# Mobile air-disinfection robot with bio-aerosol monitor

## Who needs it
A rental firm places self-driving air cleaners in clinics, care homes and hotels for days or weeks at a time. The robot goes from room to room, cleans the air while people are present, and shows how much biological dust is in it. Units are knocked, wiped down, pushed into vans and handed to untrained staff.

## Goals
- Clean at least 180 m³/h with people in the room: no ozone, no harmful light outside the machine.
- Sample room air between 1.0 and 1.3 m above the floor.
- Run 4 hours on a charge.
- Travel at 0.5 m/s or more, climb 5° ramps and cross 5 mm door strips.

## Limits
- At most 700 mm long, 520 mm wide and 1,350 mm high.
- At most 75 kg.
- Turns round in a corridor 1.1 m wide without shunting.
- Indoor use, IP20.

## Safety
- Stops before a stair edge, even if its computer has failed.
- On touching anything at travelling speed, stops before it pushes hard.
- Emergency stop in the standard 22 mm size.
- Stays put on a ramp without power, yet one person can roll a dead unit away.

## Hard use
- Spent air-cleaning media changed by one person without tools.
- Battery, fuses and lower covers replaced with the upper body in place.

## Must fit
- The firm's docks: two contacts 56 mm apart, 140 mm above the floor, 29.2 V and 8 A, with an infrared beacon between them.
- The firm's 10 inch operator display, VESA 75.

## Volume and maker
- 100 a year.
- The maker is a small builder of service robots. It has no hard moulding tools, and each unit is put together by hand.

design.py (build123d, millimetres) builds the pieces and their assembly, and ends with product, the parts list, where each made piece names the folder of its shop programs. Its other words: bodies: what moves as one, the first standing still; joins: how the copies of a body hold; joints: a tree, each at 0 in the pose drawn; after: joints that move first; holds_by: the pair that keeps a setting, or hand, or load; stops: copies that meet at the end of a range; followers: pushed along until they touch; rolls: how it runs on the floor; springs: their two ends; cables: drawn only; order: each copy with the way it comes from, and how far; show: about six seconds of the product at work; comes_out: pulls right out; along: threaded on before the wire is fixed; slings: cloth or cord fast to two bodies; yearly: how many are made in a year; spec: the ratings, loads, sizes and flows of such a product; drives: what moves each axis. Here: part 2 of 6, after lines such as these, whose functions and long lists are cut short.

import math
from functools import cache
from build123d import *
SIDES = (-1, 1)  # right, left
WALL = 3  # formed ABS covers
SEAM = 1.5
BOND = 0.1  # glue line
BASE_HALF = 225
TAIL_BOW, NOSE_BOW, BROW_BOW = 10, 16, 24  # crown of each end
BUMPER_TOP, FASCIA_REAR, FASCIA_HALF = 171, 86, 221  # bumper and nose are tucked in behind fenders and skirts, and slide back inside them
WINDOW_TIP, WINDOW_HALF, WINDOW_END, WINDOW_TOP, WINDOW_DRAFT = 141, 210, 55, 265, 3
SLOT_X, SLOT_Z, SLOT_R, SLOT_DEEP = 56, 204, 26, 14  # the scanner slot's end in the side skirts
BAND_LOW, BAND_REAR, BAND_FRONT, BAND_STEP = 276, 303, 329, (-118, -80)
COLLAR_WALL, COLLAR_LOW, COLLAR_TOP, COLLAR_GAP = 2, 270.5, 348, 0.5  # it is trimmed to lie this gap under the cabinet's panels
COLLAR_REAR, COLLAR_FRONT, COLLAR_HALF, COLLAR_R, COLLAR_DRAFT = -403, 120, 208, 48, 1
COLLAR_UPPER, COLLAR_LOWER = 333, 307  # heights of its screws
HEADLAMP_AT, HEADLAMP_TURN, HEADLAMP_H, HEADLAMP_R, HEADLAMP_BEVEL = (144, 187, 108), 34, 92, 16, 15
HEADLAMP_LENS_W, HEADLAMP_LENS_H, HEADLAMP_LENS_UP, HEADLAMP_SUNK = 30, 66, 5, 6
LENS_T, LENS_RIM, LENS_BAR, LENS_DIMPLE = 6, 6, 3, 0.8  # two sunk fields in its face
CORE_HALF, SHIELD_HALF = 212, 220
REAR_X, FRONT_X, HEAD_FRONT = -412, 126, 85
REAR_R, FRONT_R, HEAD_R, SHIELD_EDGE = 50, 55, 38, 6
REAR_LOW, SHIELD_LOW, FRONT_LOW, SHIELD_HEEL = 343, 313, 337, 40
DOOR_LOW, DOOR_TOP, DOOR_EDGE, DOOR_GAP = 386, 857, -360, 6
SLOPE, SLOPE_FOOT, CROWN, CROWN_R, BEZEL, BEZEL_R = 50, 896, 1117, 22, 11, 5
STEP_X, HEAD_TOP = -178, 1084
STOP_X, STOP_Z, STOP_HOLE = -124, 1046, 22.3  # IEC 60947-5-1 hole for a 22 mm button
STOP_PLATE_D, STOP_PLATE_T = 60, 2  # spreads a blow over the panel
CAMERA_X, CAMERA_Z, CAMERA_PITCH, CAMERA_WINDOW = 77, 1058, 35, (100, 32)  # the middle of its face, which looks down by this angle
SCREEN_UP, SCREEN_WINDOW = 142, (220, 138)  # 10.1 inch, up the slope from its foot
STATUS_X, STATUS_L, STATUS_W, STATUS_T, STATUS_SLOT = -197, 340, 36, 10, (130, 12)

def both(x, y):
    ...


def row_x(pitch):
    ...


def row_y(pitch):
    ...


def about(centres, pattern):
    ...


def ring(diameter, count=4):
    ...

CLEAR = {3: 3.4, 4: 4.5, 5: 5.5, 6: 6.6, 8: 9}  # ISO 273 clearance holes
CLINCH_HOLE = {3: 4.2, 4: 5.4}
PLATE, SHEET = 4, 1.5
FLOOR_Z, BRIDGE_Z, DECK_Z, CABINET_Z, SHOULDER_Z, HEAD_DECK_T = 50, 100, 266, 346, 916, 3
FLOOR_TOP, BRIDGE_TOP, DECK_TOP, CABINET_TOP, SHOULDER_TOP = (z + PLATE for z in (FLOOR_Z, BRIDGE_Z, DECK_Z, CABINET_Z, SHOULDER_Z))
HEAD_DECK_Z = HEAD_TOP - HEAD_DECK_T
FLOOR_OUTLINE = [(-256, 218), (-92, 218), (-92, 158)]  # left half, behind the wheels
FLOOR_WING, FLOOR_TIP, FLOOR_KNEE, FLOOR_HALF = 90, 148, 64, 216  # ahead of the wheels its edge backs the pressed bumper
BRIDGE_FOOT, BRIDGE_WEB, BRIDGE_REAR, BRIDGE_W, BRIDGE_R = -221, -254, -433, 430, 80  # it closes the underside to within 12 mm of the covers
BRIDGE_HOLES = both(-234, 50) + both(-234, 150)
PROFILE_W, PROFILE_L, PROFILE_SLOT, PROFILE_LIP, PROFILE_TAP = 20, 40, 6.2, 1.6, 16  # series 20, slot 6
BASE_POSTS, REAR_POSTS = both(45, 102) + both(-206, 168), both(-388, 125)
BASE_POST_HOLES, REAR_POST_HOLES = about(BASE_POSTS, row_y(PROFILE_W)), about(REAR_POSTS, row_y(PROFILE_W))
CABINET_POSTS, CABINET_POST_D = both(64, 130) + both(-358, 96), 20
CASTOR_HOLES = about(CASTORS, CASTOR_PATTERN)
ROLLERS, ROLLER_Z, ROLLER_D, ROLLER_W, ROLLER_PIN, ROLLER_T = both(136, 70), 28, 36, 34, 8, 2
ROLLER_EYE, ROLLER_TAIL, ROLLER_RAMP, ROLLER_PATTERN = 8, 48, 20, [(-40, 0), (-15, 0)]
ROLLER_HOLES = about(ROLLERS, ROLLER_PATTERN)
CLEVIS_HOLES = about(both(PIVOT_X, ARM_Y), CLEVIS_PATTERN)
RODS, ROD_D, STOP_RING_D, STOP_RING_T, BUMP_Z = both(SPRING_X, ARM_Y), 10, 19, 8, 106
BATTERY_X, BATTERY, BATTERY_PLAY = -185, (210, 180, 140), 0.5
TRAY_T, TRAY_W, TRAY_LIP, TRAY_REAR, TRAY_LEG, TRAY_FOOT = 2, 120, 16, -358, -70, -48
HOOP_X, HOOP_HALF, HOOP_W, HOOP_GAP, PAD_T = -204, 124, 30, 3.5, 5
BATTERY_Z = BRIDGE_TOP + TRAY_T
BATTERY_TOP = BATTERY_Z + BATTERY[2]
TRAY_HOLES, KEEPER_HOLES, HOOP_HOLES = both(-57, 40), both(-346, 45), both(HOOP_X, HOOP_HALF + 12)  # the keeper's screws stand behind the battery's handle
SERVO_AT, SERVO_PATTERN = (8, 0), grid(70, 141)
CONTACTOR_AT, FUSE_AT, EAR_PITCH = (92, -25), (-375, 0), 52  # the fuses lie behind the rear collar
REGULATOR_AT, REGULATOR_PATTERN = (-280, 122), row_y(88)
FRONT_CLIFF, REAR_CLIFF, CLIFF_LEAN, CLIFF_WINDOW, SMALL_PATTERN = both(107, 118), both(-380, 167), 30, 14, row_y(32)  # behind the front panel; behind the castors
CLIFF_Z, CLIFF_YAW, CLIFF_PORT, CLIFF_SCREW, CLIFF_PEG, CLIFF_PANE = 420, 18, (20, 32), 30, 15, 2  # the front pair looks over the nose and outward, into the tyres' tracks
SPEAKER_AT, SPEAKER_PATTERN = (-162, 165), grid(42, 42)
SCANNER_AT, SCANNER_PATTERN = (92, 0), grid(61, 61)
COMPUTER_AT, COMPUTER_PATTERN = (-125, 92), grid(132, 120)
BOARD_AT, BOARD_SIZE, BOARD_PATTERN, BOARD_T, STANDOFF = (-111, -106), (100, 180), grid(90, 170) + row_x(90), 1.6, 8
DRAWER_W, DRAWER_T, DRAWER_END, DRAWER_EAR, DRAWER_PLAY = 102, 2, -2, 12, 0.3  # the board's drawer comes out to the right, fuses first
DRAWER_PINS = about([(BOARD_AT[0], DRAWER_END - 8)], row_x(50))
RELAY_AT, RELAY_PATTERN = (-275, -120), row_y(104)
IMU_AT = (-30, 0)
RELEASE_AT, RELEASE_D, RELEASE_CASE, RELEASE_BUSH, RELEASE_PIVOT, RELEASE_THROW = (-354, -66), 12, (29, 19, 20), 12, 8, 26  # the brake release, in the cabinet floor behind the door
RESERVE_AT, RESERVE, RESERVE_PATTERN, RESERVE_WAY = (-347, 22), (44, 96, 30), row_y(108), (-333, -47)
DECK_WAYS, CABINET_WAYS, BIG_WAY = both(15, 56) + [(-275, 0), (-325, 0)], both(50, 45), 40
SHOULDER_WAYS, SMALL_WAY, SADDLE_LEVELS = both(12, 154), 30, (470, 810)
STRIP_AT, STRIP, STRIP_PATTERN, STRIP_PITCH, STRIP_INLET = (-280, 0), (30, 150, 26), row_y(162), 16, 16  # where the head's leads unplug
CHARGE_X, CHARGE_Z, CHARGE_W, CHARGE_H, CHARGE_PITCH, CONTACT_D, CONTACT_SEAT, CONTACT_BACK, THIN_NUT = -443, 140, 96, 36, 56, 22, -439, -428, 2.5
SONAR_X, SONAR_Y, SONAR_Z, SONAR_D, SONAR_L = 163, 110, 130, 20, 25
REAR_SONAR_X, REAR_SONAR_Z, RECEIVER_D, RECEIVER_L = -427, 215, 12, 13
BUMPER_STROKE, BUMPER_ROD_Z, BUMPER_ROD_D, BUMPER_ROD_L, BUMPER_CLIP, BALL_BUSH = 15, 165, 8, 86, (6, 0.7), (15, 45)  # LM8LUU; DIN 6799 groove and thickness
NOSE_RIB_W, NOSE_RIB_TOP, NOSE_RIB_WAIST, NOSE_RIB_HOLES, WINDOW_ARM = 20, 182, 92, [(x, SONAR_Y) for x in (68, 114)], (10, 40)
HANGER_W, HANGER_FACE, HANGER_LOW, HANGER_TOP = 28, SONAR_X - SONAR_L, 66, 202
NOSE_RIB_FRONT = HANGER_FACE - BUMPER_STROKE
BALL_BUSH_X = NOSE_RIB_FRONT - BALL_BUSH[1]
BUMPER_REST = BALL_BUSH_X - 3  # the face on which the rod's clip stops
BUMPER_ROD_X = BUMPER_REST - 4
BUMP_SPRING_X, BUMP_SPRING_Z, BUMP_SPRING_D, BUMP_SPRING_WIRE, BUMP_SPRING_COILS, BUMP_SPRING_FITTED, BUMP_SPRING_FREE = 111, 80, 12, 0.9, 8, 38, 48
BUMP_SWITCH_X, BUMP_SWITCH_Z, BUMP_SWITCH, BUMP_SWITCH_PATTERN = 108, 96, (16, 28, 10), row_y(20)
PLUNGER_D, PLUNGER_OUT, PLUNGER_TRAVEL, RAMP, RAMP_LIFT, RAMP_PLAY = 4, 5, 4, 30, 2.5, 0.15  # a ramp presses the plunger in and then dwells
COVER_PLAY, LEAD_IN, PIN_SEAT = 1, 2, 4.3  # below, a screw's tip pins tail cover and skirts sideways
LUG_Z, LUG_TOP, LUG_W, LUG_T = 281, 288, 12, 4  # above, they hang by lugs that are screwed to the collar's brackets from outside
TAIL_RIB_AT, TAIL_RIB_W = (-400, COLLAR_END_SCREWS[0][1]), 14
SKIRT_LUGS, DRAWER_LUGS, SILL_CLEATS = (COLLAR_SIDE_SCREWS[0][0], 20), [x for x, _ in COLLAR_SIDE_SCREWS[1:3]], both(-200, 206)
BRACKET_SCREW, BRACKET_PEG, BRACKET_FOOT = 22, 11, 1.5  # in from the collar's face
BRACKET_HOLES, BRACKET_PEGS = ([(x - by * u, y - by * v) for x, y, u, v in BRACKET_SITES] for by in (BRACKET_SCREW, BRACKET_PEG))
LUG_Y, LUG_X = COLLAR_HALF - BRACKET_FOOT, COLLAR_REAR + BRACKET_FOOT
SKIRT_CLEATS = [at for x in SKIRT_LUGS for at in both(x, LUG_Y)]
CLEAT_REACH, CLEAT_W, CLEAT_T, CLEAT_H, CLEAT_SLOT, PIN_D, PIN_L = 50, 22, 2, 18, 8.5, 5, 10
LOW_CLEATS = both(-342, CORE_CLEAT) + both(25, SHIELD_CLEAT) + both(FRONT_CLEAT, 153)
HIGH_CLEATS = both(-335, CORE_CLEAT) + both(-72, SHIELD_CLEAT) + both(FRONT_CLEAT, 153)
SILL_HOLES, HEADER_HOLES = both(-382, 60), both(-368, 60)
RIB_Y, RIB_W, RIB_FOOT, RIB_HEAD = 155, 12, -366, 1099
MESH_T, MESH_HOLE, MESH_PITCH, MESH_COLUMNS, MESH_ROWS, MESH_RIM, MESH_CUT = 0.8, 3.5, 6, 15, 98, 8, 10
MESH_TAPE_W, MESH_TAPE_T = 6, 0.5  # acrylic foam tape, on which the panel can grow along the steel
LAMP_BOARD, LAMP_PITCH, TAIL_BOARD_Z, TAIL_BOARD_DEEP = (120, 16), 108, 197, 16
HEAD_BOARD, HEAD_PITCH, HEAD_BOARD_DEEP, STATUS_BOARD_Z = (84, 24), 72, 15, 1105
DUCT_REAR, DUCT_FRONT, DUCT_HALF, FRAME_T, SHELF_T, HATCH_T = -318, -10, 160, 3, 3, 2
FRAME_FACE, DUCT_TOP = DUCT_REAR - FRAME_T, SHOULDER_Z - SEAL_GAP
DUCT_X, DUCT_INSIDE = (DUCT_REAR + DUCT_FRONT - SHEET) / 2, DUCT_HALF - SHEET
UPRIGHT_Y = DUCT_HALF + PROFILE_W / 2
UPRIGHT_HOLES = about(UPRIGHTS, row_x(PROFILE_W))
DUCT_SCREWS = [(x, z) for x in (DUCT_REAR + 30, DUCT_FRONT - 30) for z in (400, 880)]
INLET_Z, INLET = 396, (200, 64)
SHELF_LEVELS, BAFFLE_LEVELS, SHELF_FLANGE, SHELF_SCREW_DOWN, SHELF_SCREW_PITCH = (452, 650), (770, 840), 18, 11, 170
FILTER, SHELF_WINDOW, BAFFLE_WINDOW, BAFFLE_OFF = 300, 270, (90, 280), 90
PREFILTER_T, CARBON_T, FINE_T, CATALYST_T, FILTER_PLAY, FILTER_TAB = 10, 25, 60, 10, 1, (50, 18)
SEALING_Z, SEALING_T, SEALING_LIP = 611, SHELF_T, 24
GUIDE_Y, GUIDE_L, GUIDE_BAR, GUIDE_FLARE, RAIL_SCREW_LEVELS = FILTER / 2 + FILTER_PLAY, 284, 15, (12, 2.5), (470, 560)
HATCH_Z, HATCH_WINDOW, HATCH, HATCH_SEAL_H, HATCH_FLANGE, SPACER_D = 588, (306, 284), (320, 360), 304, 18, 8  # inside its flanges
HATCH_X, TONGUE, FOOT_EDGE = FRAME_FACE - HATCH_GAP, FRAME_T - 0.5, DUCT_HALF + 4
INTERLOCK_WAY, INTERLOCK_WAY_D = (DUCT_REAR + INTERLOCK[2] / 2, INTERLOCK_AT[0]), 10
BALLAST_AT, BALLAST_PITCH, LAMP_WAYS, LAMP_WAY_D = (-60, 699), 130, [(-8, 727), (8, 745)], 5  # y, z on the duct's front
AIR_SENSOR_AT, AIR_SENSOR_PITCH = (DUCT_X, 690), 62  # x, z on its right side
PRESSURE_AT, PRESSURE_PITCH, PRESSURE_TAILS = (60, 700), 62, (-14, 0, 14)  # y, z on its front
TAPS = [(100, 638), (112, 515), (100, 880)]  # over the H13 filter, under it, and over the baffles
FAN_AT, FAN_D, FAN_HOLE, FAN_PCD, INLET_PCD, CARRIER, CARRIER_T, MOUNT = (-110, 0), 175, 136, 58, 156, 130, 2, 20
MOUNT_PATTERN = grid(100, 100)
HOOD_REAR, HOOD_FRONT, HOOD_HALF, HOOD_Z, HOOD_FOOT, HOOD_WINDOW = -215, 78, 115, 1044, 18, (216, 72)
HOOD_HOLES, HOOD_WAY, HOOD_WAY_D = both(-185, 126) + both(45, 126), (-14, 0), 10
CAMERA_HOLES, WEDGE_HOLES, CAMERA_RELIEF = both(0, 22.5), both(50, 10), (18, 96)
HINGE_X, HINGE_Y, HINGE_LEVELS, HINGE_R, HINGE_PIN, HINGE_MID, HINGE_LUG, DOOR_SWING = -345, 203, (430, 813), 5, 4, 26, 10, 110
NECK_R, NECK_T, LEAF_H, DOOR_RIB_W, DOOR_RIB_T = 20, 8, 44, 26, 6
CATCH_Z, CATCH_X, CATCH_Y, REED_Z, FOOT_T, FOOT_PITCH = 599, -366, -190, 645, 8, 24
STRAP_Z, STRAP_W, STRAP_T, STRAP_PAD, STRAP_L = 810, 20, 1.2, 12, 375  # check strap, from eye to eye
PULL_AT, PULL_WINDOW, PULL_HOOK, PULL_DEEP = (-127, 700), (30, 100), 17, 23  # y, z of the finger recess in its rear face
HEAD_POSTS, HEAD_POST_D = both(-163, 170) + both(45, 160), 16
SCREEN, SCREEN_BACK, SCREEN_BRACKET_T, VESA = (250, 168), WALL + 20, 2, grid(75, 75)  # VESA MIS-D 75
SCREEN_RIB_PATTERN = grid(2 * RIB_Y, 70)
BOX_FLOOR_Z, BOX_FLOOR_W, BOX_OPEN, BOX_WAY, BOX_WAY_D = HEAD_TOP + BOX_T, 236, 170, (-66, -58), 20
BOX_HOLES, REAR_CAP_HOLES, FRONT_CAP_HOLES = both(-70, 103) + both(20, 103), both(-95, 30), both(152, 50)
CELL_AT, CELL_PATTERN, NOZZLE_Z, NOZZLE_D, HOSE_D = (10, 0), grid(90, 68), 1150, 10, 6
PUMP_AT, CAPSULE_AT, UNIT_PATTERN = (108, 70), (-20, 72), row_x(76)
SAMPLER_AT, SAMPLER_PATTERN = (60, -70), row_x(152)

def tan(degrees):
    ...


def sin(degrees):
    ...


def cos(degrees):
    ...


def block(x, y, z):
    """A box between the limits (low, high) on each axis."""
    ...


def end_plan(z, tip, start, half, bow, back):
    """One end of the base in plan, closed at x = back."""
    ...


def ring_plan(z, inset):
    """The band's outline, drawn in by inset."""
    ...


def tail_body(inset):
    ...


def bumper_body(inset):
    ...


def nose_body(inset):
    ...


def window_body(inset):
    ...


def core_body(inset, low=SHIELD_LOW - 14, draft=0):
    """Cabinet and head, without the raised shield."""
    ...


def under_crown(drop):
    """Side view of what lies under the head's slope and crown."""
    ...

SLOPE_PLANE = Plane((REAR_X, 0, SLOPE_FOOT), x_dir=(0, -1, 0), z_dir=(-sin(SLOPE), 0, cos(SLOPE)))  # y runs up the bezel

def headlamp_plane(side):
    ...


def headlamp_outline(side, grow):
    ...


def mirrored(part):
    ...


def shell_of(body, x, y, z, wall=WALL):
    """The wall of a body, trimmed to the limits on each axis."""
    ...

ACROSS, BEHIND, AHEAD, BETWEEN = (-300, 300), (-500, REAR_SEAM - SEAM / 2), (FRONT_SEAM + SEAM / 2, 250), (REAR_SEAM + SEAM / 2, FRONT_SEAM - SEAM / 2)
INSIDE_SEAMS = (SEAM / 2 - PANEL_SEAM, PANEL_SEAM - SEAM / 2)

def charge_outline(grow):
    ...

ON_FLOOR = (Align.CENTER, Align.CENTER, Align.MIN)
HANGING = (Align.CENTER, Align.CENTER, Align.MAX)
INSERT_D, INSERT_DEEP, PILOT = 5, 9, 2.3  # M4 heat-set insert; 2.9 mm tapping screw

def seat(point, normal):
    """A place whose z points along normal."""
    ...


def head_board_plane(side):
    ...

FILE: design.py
@cache
def make_headlamp_housing_right():
    plane = headlamp_plane(-1)
    with BuildPart(mode=Mode.PRIVATE) as lap:  # bonded behind the bumper
        extrude(headlamp_outline(-1, 5), 30, both=True)
        add(bumper_body(WALL + BOND), mode=Mode.INTERSECT)
    with BuildPart(mode=Mode.PRIVATE) as pocket:
        extrude(headlamp_outline(-1, -1.5).moved(Pos(plane.z_dir * 2)), 26, dir=-plane.z_dir, taper=HEADLAMP_BEVEL)
        add(bumper_body(HEADLAMP_SUNK), mode=Mode.SUBTRACT)
    with BuildPart() as housing:
        extrude(headlamp_outline(-1, -0.4), 28, both=True)
        add(bumper_body(0), mode=Mode.INTERSECT)
        add(lap.part)
        add(bumper_body(HEADLAMP_SUNK + 2.5), mode=Mode.SUBTRACT)
        add(pocket.part, mode=Mode.SUBTRACT)
        with BuildSketch(head_board_plane(-1)):
            SlotOverall(HEAD_BOARD[0], HEADLAMP_LENS_W + 4)
        extrude(amount=HEAD_BOARD_DEEP - HEADLAMP_SUNK)
        with BuildSketch(head_board_plane(-1)):
            SlotOverall(HEADLAMP_LENS_H - 6, HEADLAMP_LENS_W - 8)
        extrude(amount=20, mode=Mode.SUBTRACT)
        with BuildSketch(head_board_plane(-1).offset(HEAD_BOARD_DEEP - HEADLAMP_SUNK - 1)):
            SlotOverall(HEADLAMP_LENS_H + 0.6, HEADLAMP_LENS_W + 0.6)
        extrude(amount=5, mode=Mode.SUBTRACT)
        with Locations(head_board_plane(-1)):
            with Locations(*row_x(HEAD_PITCH)):
                Cylinder(PILOT / 2, 7.2, align=ON_FLOOR, mode=Mode.SUBTRACT)
    return housing.part


def make_headlamp_housing_left():
    return mirrored(make_headlamp_housing_right())


def lens_fields():
    with BuildSketch(Plane.XY.offset(LENS_T)) as fields:
        SlotOverall(HEADLAMP_LENS_H - 2 * LENS_RIM, HEADLAMP_LENS_W - 2 * LENS_RIM)
        Rectangle(LENS_BAR, HEADLAMP_LENS_W, mode=Mode.SUBTRACT)
        fillet(fields.vertices().filter_by_position(Axis.X, -LENS_BAR, LENS_BAR), 2.5)
    return fields.sketch


@cache
def make_headlamp_lens():
    with BuildPart() as lens:
        with BuildSketch():
            SlotOverall(HEADLAMP_LENS_H, HEADLAMP_LENS_W)
        extrude(amount=LENS_T)
        extrude(lens_fields(), -LENS_DIMPLE, mode=Mode.SUBTRACT)
    return lens.part


def bare_board(size, holes):
    with BuildPart() as board:
        with BuildSketch():
            RectangleRounded(*size, 3)
            with Locations(*holes):
                Circle(1.6, mode=Mode.SUBTRACT)
        extrude(amount=BOARD_T)
    return board.part


@cache
def make_red_lamp_board():
    return bare_board(LAMP_BOARD, row_x(LAMP_PITCH))


@cache
def make_headlamp_board():
    return bare_board(HEAD_BOARD, row_x(HEAD_PITCH))


def make_control_board():
    return bare_board(BOARD_SIZE, BOARD_PATTERN)


def make_status_carrier():
    """A frame round the light slot, with two posts for the lamp board.."""
    tall = CROWN - WALL - BOND - STATUS_BOARD_Z
    with BuildPart() as carrier:
        with BuildSketch(Plane.XY.offset(tall)):
            RectangleRounded(STATUS_SLOT[0] + 14, STATUS_SLOT[1] + 14, 5)
            SlotOverall(LAMP_PITCH - 14, STATUS_SLOT[1], mode=Mode.SUBTRACT)
        extrude(amount=-2.5)
        with Locations(*row_x(LAMP_PITCH)):
            Cylinder(3.5, tall, align=ON_FLOOR)
            Cylinder(PILOT / 2, tall - 1.5, align=ON_FLOOR, mode=Mode.SUBTRACT)
    return carrier.part


def make_charge_block():
    """Insulates the two dock contacts in the tail cover, and holds the dock receiver between them.."""
    with BuildPart(mode=Mode.PRIVATE) as lap:
        extrude(charge_outline(6), CONTACT_BACK - CHARGE_X, both=True)
        add(tail_body(WALL + BOND), mode=Mode.INTERSECT)
    with BuildPart() as holder:
        extrude(charge_outline(-0.4), 13, both=True)
        add(tail_body(0), mode=Mode.INTERSECT)
        add(lap.part)
        with Locations(*[seat((CONTACT_SEAT, y, CHARGE_Z), (-1, 0, 0)) for _, y in row_y(CHARGE_PITCH)]):
            Cylinder(CONTACT_D / 2 + 0.3, 15, align=ON_FLOOR, mode=Mode.SUBTRACT)
            Cylinder(CLEAR[5] / 2, 40, mode=Mode.SUBTRACT)
        with Locations(seat((CONTACT_BACK, 0, CHARGE_Z), (-1, 0, 0))):
            Cylinder(RECEIVER_D / 2 + 0.1, 60, mode=Mode.SUBTRACT)
    return holder.part


def turned(outline):
    """A solid of revolution about Z from its (radius, z) corners."""
    with BuildPart() as part:
        with BuildSketch(Plane.XZ):
            Polygon(*outline, align=None)
        revolve(axis=Axis.Z)
    return part.part


CONTACT_OUTLINE = [(0, 6), (CONTACT_D / 2 - 1, 6), (CONTACT_D / 2, 5), (CONTACT_D / 2, 0), (2.5, 0), (2.5, -21.5), (2, -22), (0, -22)]


@cache
def make_charge_contact():
    return turned(CONTACT_OUTLINE)


def nose_lane(width):
    """Limits across the right nose rib and its hanger."""
    return (-SONAR_Y - width / 2, -SONAR_Y + width / 2)


@cache
def make_nose_rib_right():
    """Stands on the floor plate and guides the bumper."""
    back, front, waist, (arm, pad) = BASE_POSTS[0][0] + PROFILE_W / 2, NOSE_RIB_FRONT, NOSE_RIB_WAIST, WINDOW_ARM
    top, mast, clip_room = WINDOW_TOP - 1, back + 12, BUMPER_CLIP[0] + 2
    with BuildPart(mode=Mode.PRIVATE) as brow:
        add(block((back, 200), nose_lane(NOSE_RIB_W), (top - arm, top)))
        add(block((front - 4, 200), nose_lane(pad), (top - arm, top)))
        add(window_body(WALL + BOND), mode=Mode.INTERSECT)
    with BuildPart() as rib:
        with BuildSketch(Plane.XZ.offset(SONAR_Y)):
            Polygon((back, FLOOR_TOP), (front, FLOOR_TOP), (front, SONAR_Z - 16), (waist, SONAR_Z - 16), (waist, SONAR_Z + 16), (front, SONAR_Z + 22), (front, NOSE_RIB_TOP),
                    (waist, NOSE_RIB_TOP), (mast, NOSE_RIB_TOP + 10), (mast, top - arm), (back, top - arm), align=None)
            with Locations((back, BUMPER_ROD_Z)):
                RectangleRounded(2 * (BUMPER_REST - back), 2 * clip_room, 2, mode=Mode.SUBTRACT)
            with Locations(((back + waist) / 2, BUMP_SWITCH_Z + 8)):
                RectangleRounded(17, 60, 6, mode=Mode.SUBTRACT)
        extrude(amount=NOSE_RIB_W / 2, both=True)
        add(brow.part)
        with Locations(seat((BALL_BUSH_X, -SONAR_Y, BUMPER_ROD_Z), (1, 0, 0))):
            Cylinder(BALL_BUSH[0] / 2 + BOND, BALL_BUSH[1], align=ON_FLOOR, mode=Mode.SUBTRACT)
            Cylinder(BUMPER_ROD_D / 2 + 0.5, 10, mode=Mode.SUBTRACT)
        with Locations(seat((front, -SONAR_Y, BUMPER_ROD_Z), (1, 0, 0))):
            Cone(BALL_BUSH[0] / 2 - 0.4, BALL_BUSH[0] / 2 + 0.6, 1, align=HANGING, mode=Mode.SUBTRACT)
        with Locations(seat((BUMP_SPRING_X, -SONAR_Y, BUMP_SPRING_Z), (1, 0, 0))):
            Cylinder(BUMP_SPRING_D / 2 + 0.5, BUMP_SPRING_FITTED, align=ON_FLOOR, mode=Mode.SUBTRACT)
        with Locations(*[seat((BUMP_SWITCH_X + u, -SONAR_Y, BUMP_SWITCH_Z), (0, 1, 0)) for _, u in BUMP_SWITCH_PATTERN]):
            Cylinder(PILOT / 2, NOSE_RIB_W, mode=Mode.SUBTRACT)
        with Locations(*[(u, -SONAR_Y, FLOOR_TOP) for u, _ in NOSE_RIB_HOLES]):
            Cylinder(INSERT_D / 2, INSERT_DEEP, align=ON_FLOOR, mode=Mode.SUBTRACT)
    return rib.part


def make_nose_rib_left():
    return mirrored(make_nose_rib_right())


@cache
def make_bumper_hanger_right():
    """Bonded inside bumper and nose. It seats a rod, a sonar and a spring, and the ramp of its tongue presses the bump switch.."""
    dome = PLUNGER_D / 2 + RAMP_PLAY
    tip = BUMP_SWITCH_Z + BUMP_SWITCH[0] / 2 + PLUNGER_OUT
    touch = (BUMP_SWITCH_X + dome * sin(RAMP), tip - PLUNGER_D / 2 + dome * cos(RAMP))
    on_ramp = lambda z: (touch[0] + (touch[1] - z) / tan(RAMP), z)
    dwell, toe, top = tip - RAMP_LIFT, tip + 1.5, tip + 6
    with BuildPart() as hanger:
        add(block((HANGER_FACE, HANGER_FACE + 6), nose_lane(HANGER_W), (HANGER_LOW, HANGER_TOP)))
        for skin, z in ((bumper_body, (HANGER_LOW, BUMPER_TOP)), (nose_body, (BUMPER_TOP, HANGER_TOP))):
            with BuildPart(mode=Mode.PRIVATE) as pad:
                add(block((HANGER_FACE, 200), nose_lane(HANGER_W), z))
                add(skin(WALL + BOND), mode=Mode.INTERSECT)
            add(pad.part)
        with BuildSketch(Plane.XZ.offset(SONAR_Y - (NOSE_RIB_W + BUMP_SWITCH[2]) / 2)):
            Polygon(on_ramp(toe), on_ramp(dwell), (HANGER_FACE + 12, dwell), (HANGER_FACE + 12, top), (on_ramp(toe)[0], top), align=None)
        extrude(amount=BUMP_SWITCH[2] / 2 - 1, both=True)
        with Locations(seat((HANGER_FACE, -SONAR_Y, SONAR_Z), (1, 0, 0))):
            Cylinder(SONAR_D / 2 + 0.1, 40, align=ON_FLOOR, mode=Mode.SUBTRACT)
        with Locations(seat((BUMP_SPRING_X, -SONAR_Y, BUMP_SPRING_Z), (1, 0, 0))):
            Cylinder(BUMP_SPRING_D / 2 + 0.5, BUMP_SPRING_FITTED, align=ON_FLOOR, mode=Mode.SUBTRACT)
        with Locations(seat((BUMPER_ROD_X, -SONAR_Y, BUMPER_ROD_Z), (1, 0, 0))):
            Cylinder(BUMPER_ROD_D / 2 + BOND, BUMPER_ROD_L, align=ON_FLOOR, mode=Mode.SUBTRACT)
    return hanger.part


def make_bumper_hanger_left():
    return mirrored(make_bumper_hanger_right())


@cache
def make_tail_rib_right():
    """Hangs by its lug inside the tail cover, clear of the castor bridge, and seats a sonar.."""
    (x, y), low = TAIL_RIB_AT, BRIDGE_TOP + COVER_PLAY
    front, sonar_seat = x + 8, seat((REAR_SONAR_X + SONAR_L, -y, REAR_SONAR_Z), (-1, 0, 0))
    with BuildPart() as rib:
        with BuildSketch(Plane.XZ.offset(y - TAIL_RIB_W / 2)) as side:
            Polygon((front, low), (front, low + 12), (-428, low + 29), (-410, DECK_Z - 28), (front, DECK_Z - 13), (front, DECK_Z), (-470, DECK_Z), (-470, low), align=None)
            leading = side.vertices().group_by(Axis.X)[-1].sort_by(Axis.Y)
            chamfer([leading[0], leading[-1]], LEAD_IN)
        extrude(amount=TAIL_RIB_W)
        with Locations(sonar_seat):
            Cylinder(SONAR_D / 2 + 4, 40, align=ON_FLOOR)
        add(tail_body(WALL + BOND), mode=Mode.INTERSECT)
        with Locations(sonar_seat):
            Cylinder(SONAR_D / 2 + 0.1, 40, align=ON_FLOOR, mode=Mode.SUBTRACT)
        add(block((LUG_X - LUG_T, LUG_X), (-y - LUG_W / 2, -y + LUG_W / 2), (DECK_Z, LUG_TOP)))
        with Locations(seat((LUG_X, -y, LUG_Z), (1, 0, 0))):
            Cylinder(CLEAR[3] / 2, 3 * LUG_T, mode=Mode.SUBTRACT)
        with Locations((x, -y, low)):
            Cylinder(PIN_SEAT / 2, INSERT_DEEP, align=ON_FLOOR, mode=Mode.SUBTRACT)
    return rib.part


def make_tail_rib_left():
    return mirrored(make_tail_rib_right())


@cache
def make_skirt_cleat():
    """A pad for the skirt at +Y. Its shoulder, z = 0, lies under the deck, and its lug rises through a notch to a collar bracket's face, y = 0.."""
    pad = BASE_HALF - WALL - BOND - LUG_Y
    with BuildPart() as cleat:
        with BuildSketch(Plane.YZ):
            Polygon((LEAD_IN - 8, 0), (-8, -LEAD_IN), (-8, -6), (pad - 3, -40), (pad, -40), (pad, 0), (LUG_T, 0), (LUG_T, LUG_TOP - DECK_Z), (0, LUG_TOP - DECK_Z), (0, 0), align=None)
        extrude(amount=LUG_W / 2, both=True)
        add(block((-10, 10), (pad - 3, pad), (-40, 0)))
        with Locations(seat((0, 0, LUG_Z - DECK_Z), (0, 1, 0))):
            Cylinder(CLEAR[3] / 2, 3 * LUG_T, mode=Mode.SUBTRACT)
    return cleat.part


@cache
def make_sill_cleat():
    """A pad for the skirt at +Y and a block with a bore on the origin.."""
    pad, tall = BASE_HALF - WALL - BOND - SILL_CLEATS[1][1], 84
    with BuildPart() as cleat:
        with BuildSketch(Plane.YZ):
            Polygon((LEAD_IN - 8, 0), (pad, 0), (pad, tall), (pad - 3, tall), (-8, 12), (-8, LEAD_IN), align=None)
        extrude(amount=6, both=True)
        add(block((-13, 13), (pad - 3, pad), (0, tall)))
        Cylinder(PIN_SEAT / 2, INSERT_DEEP, align=ON_FLOOR, mode=Mode.SUBTRACT)
    return cleat.part


@cache
def make_collar_bracket():
    """Takes one of the collar's screws, at either height, and on its upright foot the screw of a lug."""
    face = lambda z: BRACKET_SCREW - COLLAR_WALL - (z - BAND_REAR) * tan(COLLAR_DRAFT)
    tall, peg, foot, knee = 70, BRACKET_SCREW - BRACKET_PEG, BRACKET_SCREW - BRACKET_FOOT, LUG_TOP - DECK_TOP
    with BuildPart() as bracket:
        with BuildSketch(Plane.YZ):
            Polygon((-7, 0), (foot, 0), (foot, knee), (face(LUG_TOP + 4), knee + 4), (face(DECK_TOP + tall), tall), (peg - 2, tall), (peg - 5, 4), (-7, 4), align=None)
        extrude(amount=6, both=True)
        with Locations((0, peg, 0)):
            Cylinder(2.35, 3, align=HANGING)
        Cylinder(CLEAR[4] / 2, 12, mode=Mode.SUBTRACT)
        with Locations(*[seat((0, face(z), z - DECK_TOP), (0, cos(COLLAR_DRAFT), sin(COLLAR_DRAFT))) for z in (COLLAR_LOWER, COLLAR_UPPER)]):
            Cylinder(PILOT / 2, 30, mode=Mode.SUBTRACT)
        with Locations(seat((0, foot, LUG_Z - DECK_TOP), (0, 1, 0))):
            Cylinder(PILOT / 2, 32, mode=Mode.SUBTRACT)
    return bracket.part


@cache
def make_cliff_post():
    """Holds a front drop sensor over the origin, with its beam toward +x."""
    tall, table, rear, front = CLIFF_Z - CABINET_TOP, 8, -CLIFF_PEG - 5, 5 - CLIFF_PEG
    with BuildPart() as post:
        with BuildSketch(Plane.XZ):
            Polygon((-CLIFF_SCREW - 7, 0), (front + 6, 0), (front, 12), (front, tall), (rear, tall), (rear, 4), (-CLIFF_SCREW - 7, 4), align=None)
        extrude(amount=8, both=True)
        add(block((rear, 8), (-21, 21), (tall - table, tall)))
        add(block((-CLIFF_WINDOW / 2, 10), (-CLIFF_WINDOW / 2, CLIFF_WINDOW / 2), (tall - table, tall)), mode=Mode.SUBTRACT)
        with Locations((-CLIFF_PEG, 0, 0)):
            Cylinder(2.35, 3, align=HANGING)
        with Locations((-CLIFF_SCREW, 0, 0)):
            Cylinder(CLEAR[4] / 2, 12, mode=Mode.SUBTRACT)
        with Locations(*[(u, v, tall) for u, v in SMALL_PATTERN]):
            Cylinder(PILOT / 2, table, align=HANGING, mode=Mode.SUBTRACT)
    return post.part


CAMERA_PLACE = Location((CAMERA_X, 0, CAMERA_Z), (0, CAMERA_PITCH, 0)) * Pos(-19, 0, -12.5)
CAMERA_SEATS = [CAMERA_PLACE * Location((x, y, -3), (180, 0, 0)) for x, y in CAMERA_HOLES]


def make_camera_wedge():
    """Stands on the fan hood and tips the camera down.."""
    base, rear = HOOD_Z + SHEET, WEDGE_HOLES[0][0] - 12
    heel, toe = (tuple((CAMERA_PLACE * Pos(x, 0, 0)).position)[::2] for x in (-7, 19))
    with BuildPart() as wedge:
        with BuildSketch(Plane.XZ):
            Polygon((rear, base), (toe[0], base), toe, heel, (rear, heel[1]), align=None)
        extrude(amount=CAMERA_HOLES[1][1] + 8, both=True)
        with Locations(*CAMERA_SEATS):
            Cylinder(CLEAR[3] / 2, 10, mode=Mode.SUBTRACT)
            Cylinder(3.5, 30, align=ON_FLOOR, mode=Mode.SUBTRACT)
        with Locations(*[(x, y, base) for x, y in WEDGE_HOLES]):
            Cylinder(PILOT / 2, 10, align=ON_FLOOR, mode=Mode.SUBTRACT)
    return wedge.part


@cache
def make_panel_cleat():
    """An angle that is bonded to a cabinet panel at +Y."""
    with BuildPart() as cleat:
        extrude(folded(Plane.YZ, [(-10, CLEAT_T / 2), (CLEAT_REACH - CLEAT_T / 2, CLEAT_T / 2), (CLEAT_REACH - CLEAT_T / 2, CLEAT_H)], CLEAT_T, CLEAT_T), CLEAT_W / 2, both=True)
        chamfer(cleat.edges().filter_by(Axis.Z).group_by(Axis.Y)[0], 4)
        with BuildSketch():
            SlotOverall(CLEAT_SLOT, CLEAR[PIN_D])
        extrude(amount=CLEAT_T, mode=Mode.SUBTRACT)
    return cleat.part


def mesh_rows(column):
    """The field's upper rear corner is left out; it would lie on the shield's ramp."""
    return MESH_ROWS - math.ceil(max(MESH_CUT - column, 0) * tan(SLOPE))


def mesh_holes():
    return [((i - (MESH_COLUMNS - 1) / 2) * MESH_PITCH, (j - (MESH_ROWS - 1) / 2) * MESH_PITCH) for i in range(MESH_COLUMNS) for j in range(mesh_rows(i))]


def mesh_outline():
    u, v, cut = (MESH_COLUMNS - 1) * MESH_PITCH / 2 + MESH_RIM, (MESH_ROWS - 1) * MESH_PITCH / 2 + MESH_RIM, MESH_CUT * MESH_PITCH + MESH_RIM
    return [(-u, -v), (u, -v), (u, v), (cut - u, v), (-u, v - cut * tan(SLOPE))]


@cache
def make_vent_mesh():
    with BuildPart() as mesh:
        holes = [Wire.make_circle(MESH_HOLE / 2, Plane(at + (0,))) for at in mesh_holes()]
        add(Solid.extrude(Face(Wire.make_polygon(mesh_outline()), holes), (0, 0, MESH_T)), clean=False)
    return mesh.part


@cache
def make_mesh_tape():
    """Strips from the roll, laid round the vent mesh's rim and drawn as one.."""
    with BuildPart() as tape:
        with BuildSketch():
            rim = Polygon(*mesh_outline(), align=None)
            offset(rim, amount=-MESH_TAPE_W, mode=Mode.SUBTRACT)
        extrude(amount=MESH_TAPE_T)
    return tape.part


def make_door_sill():
    top = DOOR_LOW - SEAM
    with BuildPart() as sill:
        add(shell_of(core_body, (-500, DOOR_EDGE), INSIDE_SEAMS, (REAR_LOW, top)))
        add(block((REAR_X + 2, REAR_X + 13), (-DUCT_HALF, DUCT_HALF), (top - 3, top)))  # stiffening lip and feet
        for x, y in SILL_HOLES:
            add(block((REAR_X + 2, x + 8), (y - 11, y + 11), (CABINET_TOP, CABINET_TOP + 6)))
            add(block((REAR_X + 2, REAR_X + 13), (y - 2, y + 2), (CABINET_TOP, top)))
        with Locations(*[(x, y, CABINET_TOP) for x, y in SILL_HOLES]):
            Cylinder(CLEAR[4] / 2, 20, mode=Mode.SUBTRACT)
    return sill.part


def make_door_header():
    low = DOOR_TOP + SEAM
    with BuildPart() as header:
        add(shell_of(core_body, (-500, DOOR_EDGE), INSIDE_SEAMS, (low, SLOPE_FOOT)))
        extrude(under_crown(BEZEL + 0.5), 300, both=True, mode=Mode.INTERSECT)
        add(block((REAR_X + 2, REAR_X + 13), (-DUCT_HALF, DUCT_HALF), (low, low + 3)))  # stiffening lip and hangers
        for x, y in HEADER_HOLES:
            with BuildSketch(Plane.XZ.offset(-y)):
                Polygon((REAR_X + 2, low), (REAR_X + 13, low), (x - 10, SHOULDER_Z - 6), (x + 8, SHOULDER_Z - 6), (x + 8, SHOULDER_Z), (x - 20, SHOULDER_Z), (REAR_X + 6, low + 22), (REAR_X + 6, low + 16), (REAR_X + 2, low + 16), align=None)
            extrude(amount=8, both=True)
        with Locations(*[(x, y, SHOULDER_Z) for x, y in HEADER_HOLES]):
            Cylinder(CLEAR[4] / 2, 16, mode=Mode.SUBTRACT)
    return header.part


@cache
def make_bezel_rib():
    """Bonded under the bezel."""
    under = lambda up: tuple(SLOPE_PLANE.from_local_coords((0, up, -SCREEN_BACK)))[::2]
    riser = STEP_X - HEAD_DECK_T
    with BuildPart() as rib:
        with BuildSketch(Plane.XZ):
            Polygon((-386, SHOULDER_TOP), (RIB_FOOT + 14, SHOULDER_TOP), under(66), under(270), (riser, RIB_HEAD - 11), (riser, CROWN + 5), (-386, CROWN + 5), align=None)
            add(Plane.XZ.to_local_coords(under_crown(WALL + BOND)), mode=Mode.INTERSECT)
        extrude(amount=RIB_W / 2, both=True)
        mouths = [Pos(RIB_FOOT, 0, SHOULDER_TOP), seat((riser, 0, RIB_HEAD), (1, 0, 0))]
        with Locations(*mouths, *[SLOPE_PLANE.location * Pos(0, SCREEN_UP + v, -SCREEN_BACK) for _, v in SCREEN_RIB_PATTERN[:2]]):
            Cylinder(INSERT_D / 2, 2 * INSERT_DEEP, mode=Mode.SUBTRACT)
    return rib.part


# ---------------------------------------------------------------- door hinges and catch
def from_hinge(radius, angle):
    return (HINGE_X + radius * cos(angle), HINGE_Y + radius * sin(angle))


@cache
def make_hinge_arm():
    """The fixed half: a fork that holds the pin just inside the side panel."""
    foot = FRAME_FACE - FOOT_T
    with BuildPart() as arm:
        with BuildSketch():
            Polygon((FRAME_FACE, FOOT_EDGE), (FRAME_FACE, 192), from_hinge(HINGE_R, 70), from_hinge(HINGE_R, 215), (foot, 178), (foot, FOOT_EDGE), align=None)
            with Locations((HINGE_X, HINGE_Y)):
                Circle(HINGE_R)
                Circle(HINGE_PIN / 2 + 0.1, mode=Mode.SUBTRACT)
        extrude(amount=HINGE_MID / 2 + HINGE_LUG, both=True)
        add(block((REAR_X, foot), ACROSS, (-HINGE_MID / 2, HINGE_MID / 2)), mode=Mode.SUBTRACT)
        with Locations(*[seat((FRAME_FACE, UPRIGHT_Y, z), (1, 0, 0)) for _, z in row_y(FOOT_PITCH)]):
            Cylinder(CLEAR[5] / 2, 3 * FOOT_T, mode=Mode.SUBTRACT)
    return arm.part


def door_corner(side, x, y, z):
    """A block that fits the inside of one of the door's corners."""
    with BuildPart() as corner:
        with Locations((REAR_X + REAR_R, side * (CORE_HALF - REAR_R), sum(z) / 2)):
            Cylinder(REAR_R - WALL - BOND, z[1] - z[0])
        add(block(x, sorted(side * v for v in y), z), mode=Mode.INTERSECT)
    return corner.part


@cache
def make_hinge_leaf():
    """A gooseneck that swings out round the side panel's edge; its spoke points rearward when the door is open."""
    spoke = 180 + DOOR_SWING
    with BuildPart() as leaf:
        with BuildSketch():
            SlotArc(CenterArc((HINGE_X, HINGE_Y), NECK_R, 180, DOOR_SWING, mode=Mode.PRIVATE), NECK_T)
            Polygon(from_hinge(HINGE_R - 0.3, spoke - 90), from_hinge(NECK_R, spoke - 11), from_hinge(NECK_R, spoke + 11), from_hinge(HINGE_R - 0.3, spoke + 90), align=None)
            with Locations((HINGE_X, HINGE_Y)):
                Circle(HINGE_R)
                Circle(HINGE_PIN / 2 + 0.15, mode=Mode.SUBTRACT)
        extrude(amount=HINGE_MID / 2 - 0.2, both=True)
        add(door_corner(1, (-400, DOOR_EDGE - 2), (192, 220), (-LEAF_H / 2, LEAF_H / 2)))
    return leaf.part

@cache
def make_door_rib():
    """Stiffens the door from corner to corner, next to a hinge."""
    with BuildSketch() as outline:
        for inset, mode in ((WALL + BOND, Mode.ADD), (WALL + BOND + DOOR_RIB_W, Mode.SUBTRACT)):
            RectangleRounded(-2 * (REAR_X + inset), 2 * (CORE_HALF - inset), REAR_R - inset, mode=mode)
        split(bisect_by=Plane.YZ.offset(DOOR_EDGE - 4), keep=Keep.BOTTOM)
    return plate(outline.sketch, DOOR_RIB_T, {})


def make_catch_bracket():
    low, top = CATCH_Z - 25, REED_Z + 16
    with BuildPart() as bracket:
        add(block((FRAME_FACE - FOOT_T, FRAME_FACE), (CATCH_Y, -FOOT_EDGE), (low, top)))
        add(block((CATCH_X + 2, FRAME_FACE), (CATCH_Y, CATCH_Y + 9), (low, top)))
        with Locations(*[seat((FRAME_FACE, -UPRIGHT_Y, CATCH_Z + z), (1, 0, 0)) for _, z in row_y(FOOT_PITCH)]):
            Cylinder(CLEAR[5] / 2, 3 * FOOT_T, mode=Mode.SUBTRACT)
        with Locations(*CATCH_SCREWS):
            Cylinder(PILOT / 2, 30, mode=Mode.SUBTRACT)
    return bracket.part


CATCH_PLACE = Location(Plane((CATCH_X, CATCH_Y, CATCH_Z), x_dir=(0, 0, -1), z_dir=(0, -1, 0)))  # its y points forward
CATCH_SCREWS = [CATCH_PLACE * Pos(u, 7.4, 3) for u, _ in row_x(35)]
STRIKE_SCREWS = [CATCH_PLACE * seat((u, 0, 6.5), (0, 1, 0)) for u, _ in row_x(31)]


STRAP_DOOR_X = REAR_X + WALL + BOND + STRAP_PAD


def make_strap_pad():
    with BuildPart() as pad:
        add(block((-30, 30), (-25, 25), (0, 4)))
        add(block((-12, 12), (-14, 14), (0, STRAP_PAD)))
        with Locations((0, 0, STRAP_PAD)):
            Cylinder(INSERT_D / 2, 10, align=HANGING, mode=Mode.SUBTRACT)
    return pad.part


def make_door_pull():
    """A cup behind the door's window, with its rim flush on z = 0. The fingers hook in at +x, toward the free edge."""
    mouth, lap = [size - 5 for size in PULL_WINDOW], WALL + BOND
    with BuildPart() as pull:
        with BuildSketch():
            RectangleRounded(PULL_WINDOW[0] - 0.6, PULL_WINDOW[1] - 0.6, 7.7)
        extrude(amount=-lap)
        with BuildSketch(Plane.XY.offset(-lap)):
            with Locations((PULL_HOOK / 2 - 2.5, 0)):
                RectangleRounded(PULL_WINDOW[0] + PULL_HOOK + 5, PULL_WINDOW[1] + 10, 12)
        extrude(amount=-2)
        with BuildSketch(Plane.XY.offset(-lap - 2)):
            with Locations((PULL_HOOK / 2, 0)):
                RectangleRounded(PULL_WINDOW[0] + PULL_HOOK, PULL_WINDOW[1], 8)
        extrude(amount=lap - PULL_DEEP - 0.5)
        with BuildSketch():
            RectangleRounded(*mouth, 5.5)
        extrude(amount=-PULL_DEEP, mode=Mode.SUBTRACT)
        with BuildSketch(Plane.XY.offset(-PULL_DEEP)):
            with Locations((PULL_HOOK / 2, 0)):
                RectangleRounded(mouth[0] + PULL_HOOK, mouth[1], 5.5)
        extrude(amount=PULL_DEEP - lap - 2, mode=Mode.SUBTRACT)
    return pull.part


def make_stop_plate():
    return tube(STOP_PLATE_D, STOP_HOLE, (0, STOP_PLATE_T))


def make_strike_block():
    with BuildPart() as holder:
        add(door_corner(-1, (-402, CATCH_X - 1.2), (-CATCH_Y - 2, 220), (CATCH_Z - 24, CATCH_Z + 24)))
        add(door_corner(-1, (-402, CATCH_X - 9), (-CATCH_Y - 2, 220), (CATCH_Z, REED_Z + 16)))
        with Locations(*STRIKE_SCREWS):
            Cylinder(PILOT / 2, 12, align=HANGING, mode=Mode.SUBTRACT)
    return holder.part


# ---------------------------------------------------------------- plates and sheet metal
def plate(outline, thick, holes):
    """A flat piece on z = 0. holes: {diameter: places}; tapped holes stand at the thread's diameter."""
    with BuildPart() as part:
        with BuildSketch():
            add(outline)
            for diameter, places in holes.items():
                with Locations(*places):
                    Circle(diameter / 2, mode=Mode.SUBTRACT)
        extrude(amount=thick)
    return part.part


def oblong(x, width, radius):
    with BuildSketch() as outline:
        with Locations((sum(x) / 2, 0)):
            RectangleRounded(x[1] - x[0], width, radius)
    return outline.sketch


def folded(plane, line, thick, radius):
    """The section of a bent strip from the corners of its middle line."""
    points = [Vector(p) for p in line]
    lefts = [Vector(-(b - a).Y, (b - a).X).normalized() for a, b in zip(points, points[1:])]
    mitres = [lefts[0], *((p + q) / (1 + p.dot(q)) for p, q in zip(lefts, lefts[1:])), lefts[-1]]
    flanks = {side: [p + m * (side * thick / 2) for p, m in zip(points, mitres)] for side in SIDES}
    with BuildSketch(plane) as section:
        Polygon(*flanks[-1], *flanks[1][::-1], align=None)
        for k, (p, q) in enumerate(zip(lefts, lefts[1:]), 1):
            inner = 1 if p.cross(q).Z > 0 else -1
            fillet(section.vertices().sort_by_distance(flanks[inner][k])[0], radius)
            fillet(section.vertices().sort_by_distance(flanks[-inner][k])[0], radius + thick)
    return section.sketch


SWITCHGEAR_HOLES = about([SERVO_AT], SERVO_PATTERN) + about([CONTACTOR_AT], row_x(EAR_PITCH))
REAR_CLIFF_HOLES, RESERVE_HOLES = about(REAR_CLIFF, SMALL_PATTERN), about([RESERVE_AT], RESERVE_PATTERN)
CLIFF_POSTS = [Location((x, y, CABINET_TOP), (0, 0, side * CLIFF_YAW)) for side, (x, y) in zip(SIDES, FRONT_CLIFF)]
CLIFF_POST_HOLES, CLIFF_POST_PEGS = ([tuple((post * Pos(-by, 0, 0)).position)[:2] for post in CLIFF_POSTS] for by in (CLIFF_SCREW, CLIFF_PEG))
NOSE_HOLES = [at for x, y in NOSE_RIB_HOLES for at in both(x, y)]
SPEAKER_HOLES, SCANNER_HOLES = about([SPEAKER_AT], SPEAKER_PATTERN), about([SCANNER_AT], SCANNER_PATTERN)
MODULE_HOLES = about([COMPUTER_AT], COMPUTER_PATTERN) + about([RELAY_AT], RELAY_PATTERN) + about([REGULATOR_AT], REGULATOR_PATTERN) + about([FUSE_AT], row_y(EAR_PITCH))
BOARD_HOLES, IMU_HOLES, STRIP_HOLES = about([BOARD_AT], BOARD_PATTERN), about([IMU_AT], SMALL_PATTERN), about([STRIP_AT], STRIP_PATTERN)
INLET_HOLES, MOUNT_HOLES = about([FAN_AT], ring(INLET_PCD)), about([FAN_AT], MOUNT_PATTERN)
UNIT_HOLES = about([CELL_AT], CELL_PATTERN) + about([PUMP_AT, CAPSULE_AT], UNIT_PATTERN) + about([SAMPLER_AT], SAMPLER_PATTERN)


def make_floor_plate():
    with BuildSketch() as outline:
        add(end_plan(0, FLOOR_TIP, FLOOR_KNEE, FLOOR_HALF, NOSE_BOW, 0))
        split(bisect_by=Plane.YZ.offset(FLOOR_WING))
        flank = [*FLOOR_OUTLINE, (FLOOR_WING, FLOOR_OUTLINE[-1][1])]
        Polygon(*[(x, -y) for x, y in flank], *flank[::-1], align=None)
        fillet(outline.vertices().filter_by(lambda corner: corner.X < FLOOR_WING + 1), 6)
    return plate(outline.sketch, PLATE, {
        3: SPEAKER_HOLES, 4: SWITCHGEAR_HOLES + ROLLER_HOLES + TRAY_HOLES + HOOP_HOLES + SILL_CLEATS,
        CLEAR[4]: NOSE_HOLES, CLEAR[5]: BASE_POST_HOLES + CLEVIS_HOLES + RODS, CLEAR[6]: BRIDGE_HOLES, 40: [SPEAKER_AT]})


def make_castor_bridge():
    foot, top = FLOOR_TOP + PLATE / 2, BRIDGE_Z + PLATE / 2
    with BuildPart() as bridge:
        extrude(folded(Plane.XZ, [(BRIDGE_FOOT, foot), (BRIDGE_WEB, foot), (BRIDGE_WEB, top), (BRIDGE_REAR, top)], PLATE, 5), BRIDGE_W / 2, both=True)
        fillet(bridge.edges().filter_by(Axis.Z).group_by(Axis.X)[0], BRIDGE_R)
        for diameter, places in {CLEAR[6]: BRIDGE_HOLES, CLEAR[8]: CASTOR_HOLES, CLEAR[5]: REAR_POST_HOLES, 4: KEEPER_HOLES + both(*TAIL_RIB_AT), 3: REAR_CLIFF_HOLES, CLIFF_WINDOW: REAR_CLIFF}.items():
            with Locations(*places):
                Cylinder(diameter / 2, 400, mode=Mode.SUBTRACT)
    return bridge.part


def make_deck():
    with BuildSketch() as outline:
        add(ring_plan(0, 8))
        with Locations(*both(SLOT_X + 17, BASE_HALF)):
            RectangleRounded(46, 2 * SLOT_DEEP + 4, 6, mode=Mode.SUBTRACT)  # room for the skirts' slot lips
        notches = [Pos(x, y + math.copysign(15, y)) for x, y in SKIRT_CLEATS] + [Location((LUG_X - 15, y), 90) for _, y in both(*TAIL_RIB_AT)]
        with Locations(*notches):
            RectangleRounded(LUG_W + 2, 31, 1, mode=Mode.SUBTRACT)  # for the covers' lugs
    return plate(outline.sketch, PLATE, {
        3: IMU_HOLES, 4: MODULE_HOLES + BRACKET_HOLES, PIN_D: DRAWER_PINS, 5.1: BRACKET_PEGS,
        CLEAR[4]: SCANNER_HOLES, CLEAR[5]: BASE_POST_HOLES + REAR_POST_HOLES, CLEAR[8]: CABINET_POSTS, BIG_WAY: DECK_WAYS})


def make_board_drawer():
    """Lies on the deck. Its inner end slides under the heads of two pins, and two ears are screwed to the collar's brackets."""
    mid, face, left, right = DECK_TOP + DRAWER_T / 2, -LUG_Y - DRAWER_T / 2, BOARD_AT[0] - DRAWER_W / 2, BOARD_AT[0] + DRAWER_W / 2
    bend = 2 * DRAWER_T
    with BuildPart() as drawer:
        with BuildSketch(Plane.XY.offset(DECK_TOP)) as floor:
            Polygon((left, bend - LUG_Y), (right, bend - LUG_Y), (right, DRAWER_END), (left, DRAWER_END), align=None)
            chamfer(floor.vertices().group_by(Axis.Y)[-1], 4)
            with Locations(*[(x, y + 10) for x, y in DRAWER_PINS]):
                SlotCenterToCenter(20, PIN_D + 1, rotation=90, mode=Mode.SUBTRACT)
            with Locations(*BOARD_HOLES):
                Circle(CLINCH_HOLE[3] / 2, mode=Mode.SUBTRACT)
        extrude(amount=DRAWER_T)
        for root, lug, way in zip((left, right - DRAWER_EAR), DRAWER_LUGS, SIDES):
            extrude(folded(Plane.YZ.offset(root), [(face + 10, mid), (face, mid), (face, LUG_TOP)], DRAWER_T, DRAWER_T), DRAWER_EAR, dir=(1, 0, 0))
            add(block(sorted((root + DRAWER_EAR / 2, lug + way * LUG_W / 2)), (-LUG_Y - DRAWER_T, -LUG_Y), (DECK_TOP + bend + 1, LUG_TOP)))
            with Locations(seat((lug, face, LUG_Z), (0, 1, 0))):
                Cylinder(CLEAR[3] / 2, 3 * DRAWER_T, mode=Mode.SUBTRACT)
    return drawer.part


def make_cabinet_floor():
    return plate(oblong((-396, 114), 400, 42), PLATE, {
        4: SILL_HOLES + RESERVE_HOLES + CLIFF_POST_HOLES, PIN_D: LOW_CLEATS, 5.1: CLIFF_POST_PEGS, CLEAR[5]: UPRIGHT_HOLES, CLEAR[8]: CABINET_POSTS,
        INTERLOCK_WAY_D: [INTERLOCK_WAY, RESERVE_WAY], RELEASE_D + 0.2: [RELEASE_AT], BIG_WAY: CABINET_WAYS})


def make_shoulder_deck():
    return plate(oblong((-384, 116), 404, 48), PLATE, {
        4: HOOD_HOLES + INLET_HOLES + HEADER_HOLES + HIGH_CLEATS + STRIP_HOLES, CLEAR[4]: both(RIB_FOOT, RIB_Y), CLEAR[5]: UPRIGHT_HOLES, CLEAR[6]: HEAD_POSTS,
        SMALL_WAY: SHOULDER_WAYS, FAN_HOLE: [FAN_AT]})


def make_head_deck():
    mid, riser, half = HEAD_TOP - HEAD_DECK_T / 2, STEP_X - HEAD_DECK_T / 2, 189
    with BuildPart() as deck:
        extrude(folded(Plane.XZ, [(riser, CROWN - WALL - 1), (riser, mid), (0, mid)], HEAD_DECK_T, HEAD_DECK_T), half - 5, both=True)
        add(block((STEP_X + 8, HEAD_FRONT - WALL - 1), (-half, half), (HEAD_DECK_Z, HEAD_TOP)))
        fillet(deck.edges().filter_by(Axis.Z).group_by(Axis.X)[-1], HEAD_R - WALL)
        for diameter, places in {CLEAR[6]: HEAD_POSTS, CLEAR[4]: BOX_HOLES, BOX_WAY_D + 12: [BOX_WAY]}.items():
            with Locations(*[(x, y, mid) for x, y in places]):
                Cylinder(diameter / 2, 10, mode=Mode.SUBTRACT)
        with Locations(*[seat((riser, y, RIB_HEAD), (1, 0, 0)) for _, y in both(0, RIB_Y)]):
            Cylinder(CLEAR[4] / 2, 10, mode=Mode.SUBTRACT)
        with BuildSketch(Plane.XY.offset(HEAD_DECK_Z)):
            with Locations(((CAMERA_PLACE * Pos(-7, 0, 25)).position.X, 0)):
                RectangleRounded(*CAMERA_RELIEF, 3)  # for the camera's upper edge, under the monitor
        extrude(amount=HEAD_DECK_T, mode=Mode.SUBTRACT)
    return deck.part


def make_battery_tray():
    """A slide with two lips and two front stops. Its rear lies on the castor bridge and its leg stands on the floor plate."""
    mid, foot, top = BATTERY_Z - TRAY_T / 2, FLOOR_TOP + TRAY_T / 2, BATTERY_Z + TRAY_LIP
    stop, lip = ((size + TRAY_T) / 2 + BATTERY_PLAY for size in BATTERY[:2])
    with BuildPart() as tray:
        extrude(folded(Plane.YZ.offset(BATTERY_X), [(-lip, top), (-lip, mid), (lip, mid), (lip, top)], TRAY_T, TRAY_T), BATTERY[0] / 2 - 6, both=True)
        extrude(folded(Plane.XZ, [(TRAY_REAR, mid), (TRAY_LEG, mid), (TRAY_LEG, foot), (TRAY_FOOT, foot)], TRAY_T, TRAY_T), TRAY_W / 2, both=True)
        for side in SIDES:
            extrude(folded(Plane.XZ.offset(side * (TRAY_W / 2 + 14)), [(BATTERY_X, mid), (BATTERY_X + stop, mid), (BATTERY_X + stop, top)], TRAY_T, TRAY_T), 10, both=True)
        with Locations(*TRAY_HOLES, *KEEPER_HOLES):
            Cylinder(CLEAR[4] / 2, 400, mode=Mode.SUBTRACT)
    return tray.part


def make_battery_keeper():
    mid, face = TRAY_T / 2, BATTERY_X - (BATTERY[0] + TRAY_T) / 2 - BATTERY_PLAY
    with BuildPart() as keeper:
        extrude(folded(Plane.XZ, [(TRAY_REAR, mid), (face, mid), (face, TRAY_LIP)], TRAY_T, TRAY_T), TRAY_W / 2, both=True)
        with Locations(*KEEPER_HOLES):
            Cylinder(CLEAR[4] / 2, 10, mode=Mode.SUBTRACT)
    return keeper.part


HOOP_H = BATTERY_TOP + HOOP_GAP + TRAY_T - FLOOR_TOP


def make_battery_hoop():
    leg, foot, mid, top = HOOP_HALF, HOOP_HOLES[1][1] + 8, TRAY_T / 2, HOOP_H - TRAY_T / 2
    with BuildPart() as hoop:
        extrude(folded(Plane.YZ, [(-foot, mid), (-leg, mid), (-leg, top), (leg, top), (leg, mid), (foot, mid)], TRAY_T, TRAY_T), HOOP_W / 2, both=True)
        with Locations(*both(0, HOOP_HOLES[1][1])):
            Cylinder(CLEAR[4] / 2, 10, mode=Mode.SUBTRACT)
    return hoop.part


def make_battery_pad():
    return plate(oblong((-HOOP_W / 2, HOOP_W / 2), BATTERY[1] - 20, 3), PAD_T, {})


@cache
def make_roller_bracket():
    """Its legs end inside the roller's outline, so that a sill meets the roller first."""
    leg, mid, drop = (ROLLER_W + 1 + ROLLER_T) / 2, -ROLLER_T / 2, ROLLER_Z - FLOOR_Z
    heel = (-ROLLER_EYE * sin(ROLLER_RAMP), drop - ROLLER_EYE * cos(ROLLER_RAMP))
    with BuildPart() as bracket:
        extrude(folded(Plane.YZ, [(-leg, 2 * drop), (-leg, mid), (leg, mid), (leg, 2 * drop)], ROLLER_T, ROLLER_T), ROLLER_TAIL, both=True)
        with BuildSketch(Plane.XZ):
            Polygon((-ROLLER_TAIL, 0), (-ROLLER_TAIL, heel[1] + (ROLLER_TAIL + heel[0]) * tan(ROLLER_RAMP)), heel, (ROLLER_EYE, drop), (ROLLER_EYE, 0), align=None)
            with Locations((0, drop)):
                Circle(ROLLER_EYE)
                Circle(ROLLER_PIN / 2 + 0.1, mode=Mode.SUBTRACT)
        extrude(amount=ROLLER_W, both=True, mode=Mode.INTERSECT)
        with Locations(*ROLLER_PATTERN):
            Cylinder(CLEAR[4] / 2, 10, mode=Mode.SUBTRACT)
    return bracket.part


SHELF_SCREWS = about([(DUCT_X, z - SHELF_SCREW_DOWN) for z in SHELF_LEVELS + BAFFLE_LEVELS] + [(DUCT_X, SEALING_Z + SHELF_SCREW_DOWN)], row_x(SHELF_SCREW_PITCH))
GUIDE_SLOT = CATALYST_T + FILTER_PLAY
RAIL_SCREWS, GUIDE_SCREWS = (about([(DUCT_X, z) for z in levels], row_x(SHELF_SCREW_PITCH)) for levels in (RAIL_SCREW_LEVELS, [SHELF_LEVELS[1] + GUIDE_SLOT / 2]))
BALLAST_HOLES, AIR_SENSOR_HOLES = about([BALLAST_AT], row_y(BALLAST_PITCH)), about([AIR_SENSOR_AT], row_x(AIR_SENSOR_PITCH))
PRESSURE_HOLES = about([PRESSURE_AT], row_y(PRESSURE_PITCH))


def duct_openings():
    with BuildSketch(Plane.XZ) as openings:
        with Locations((DUCT_X, INLET_Z)):
            RectangleRounded(*INLET, 10)
        with Locations(*DUCT_SCREWS):
            Circle(CLEAR[5] / 2)
        with Locations(*SHELF_SCREWS, *RAIL_SCREWS, *GUIDE_SCREWS):
            Circle(CLEAR[3] / 2)
    return openings.sketch


def make_duct_side():
    """The duct's left wall."""
    with BuildPart() as wall:
        add(block((DUCT_REAR, DUCT_FRONT), (DUCT_HALF - SHEET, DUCT_HALF), (CABINET_TOP, DUCT_TOP)))
        extrude(duct_openings(), 200, both=True, mode=Mode.SUBTRACT)
    return wall.part


def make_duct():
    """The right and the front wall. The duct's seams are closed with silicone, which is not drawn"""
    side, front = DUCT_HALF - SHEET / 2, DUCT_FRONT - SHEET / 2
    with BuildPart() as duct:
        extrude(folded(Plane.XY.offset(CABINET_TOP), [(DUCT_REAR, -side), (front, -side), (front, DUCT_HALF - SHEET)], SHEET, SHEET), DUCT_TOP - CABINET_TOP, dir=(0, 0, 1))
        extrude(duct_openings(), 200, mode=Mode.SUBTRACT)
        with BuildSketch(Plane.XZ):
            with Locations(*AIR_SENSOR_HOLES):
                Circle(CLINCH_HOLE[4] / 2)
        extrude(amount=200, mode=Mode.SUBTRACT)
        with BuildSketch(Plane.YZ):
            with Locations(*BALLAST_HOLES, *PRESSURE_HOLES):
                Circle(CLINCH_HOLE[4] / 2)
            with Locations(*LAMP_WAYS, *TAPS):
                Circle(LAMP_WAY_D / 2)
        extrude(amount=-20, mode=Mode.SUBTRACT)
    return duct.part


SHELF_HALF, SHELF_W = DUCT_FRONT - SHEET - DUCT_X, HATCH_WINDOW[0] - 1


def duct_tray(thick, tongue):
    """A pan across the duct with its top on z = 0 and two screwed flanges; tongue reaches on to the hatch."""
    side, mid = DUCT_HALF - SHEET - thick / 2, -thick / 2
    with BuildPart() as tray:
        extrude(folded(Plane.YZ, [(-side, -SHELF_FLANGE), (-side, mid), (side, mid), (side, -SHELF_FLANGE)], thick, thick), SHELF_HALF - 2, both=True)
        add(block((-SHELF_HALF - tongue, SHELF_HALF), (-SHELF_W / 2, SHELF_W / 2), (-thick, 0)))
        with Locations(*[seat((u, 0, -SHELF_SCREW_DOWN), (0, 1, 0)) for u, _ in row_x(SHELF_SCREW_PITCH)]):
            Cylinder(PILOT / 2, 400, mode=Mode.SUBTRACT)
    return tray.part


@cache
def make_filter_shelf():
    with BuildPart() as shelf:
        add(duct_tray(SHELF_T, TONGUE))
        with BuildSketch():
            RectangleRounded(SHELF_WINDOW, SHELF_WINDOW, 10)
        extrude(amount=-SHELF_T, mode=Mode.SUBTRACT)
    return shelf.part
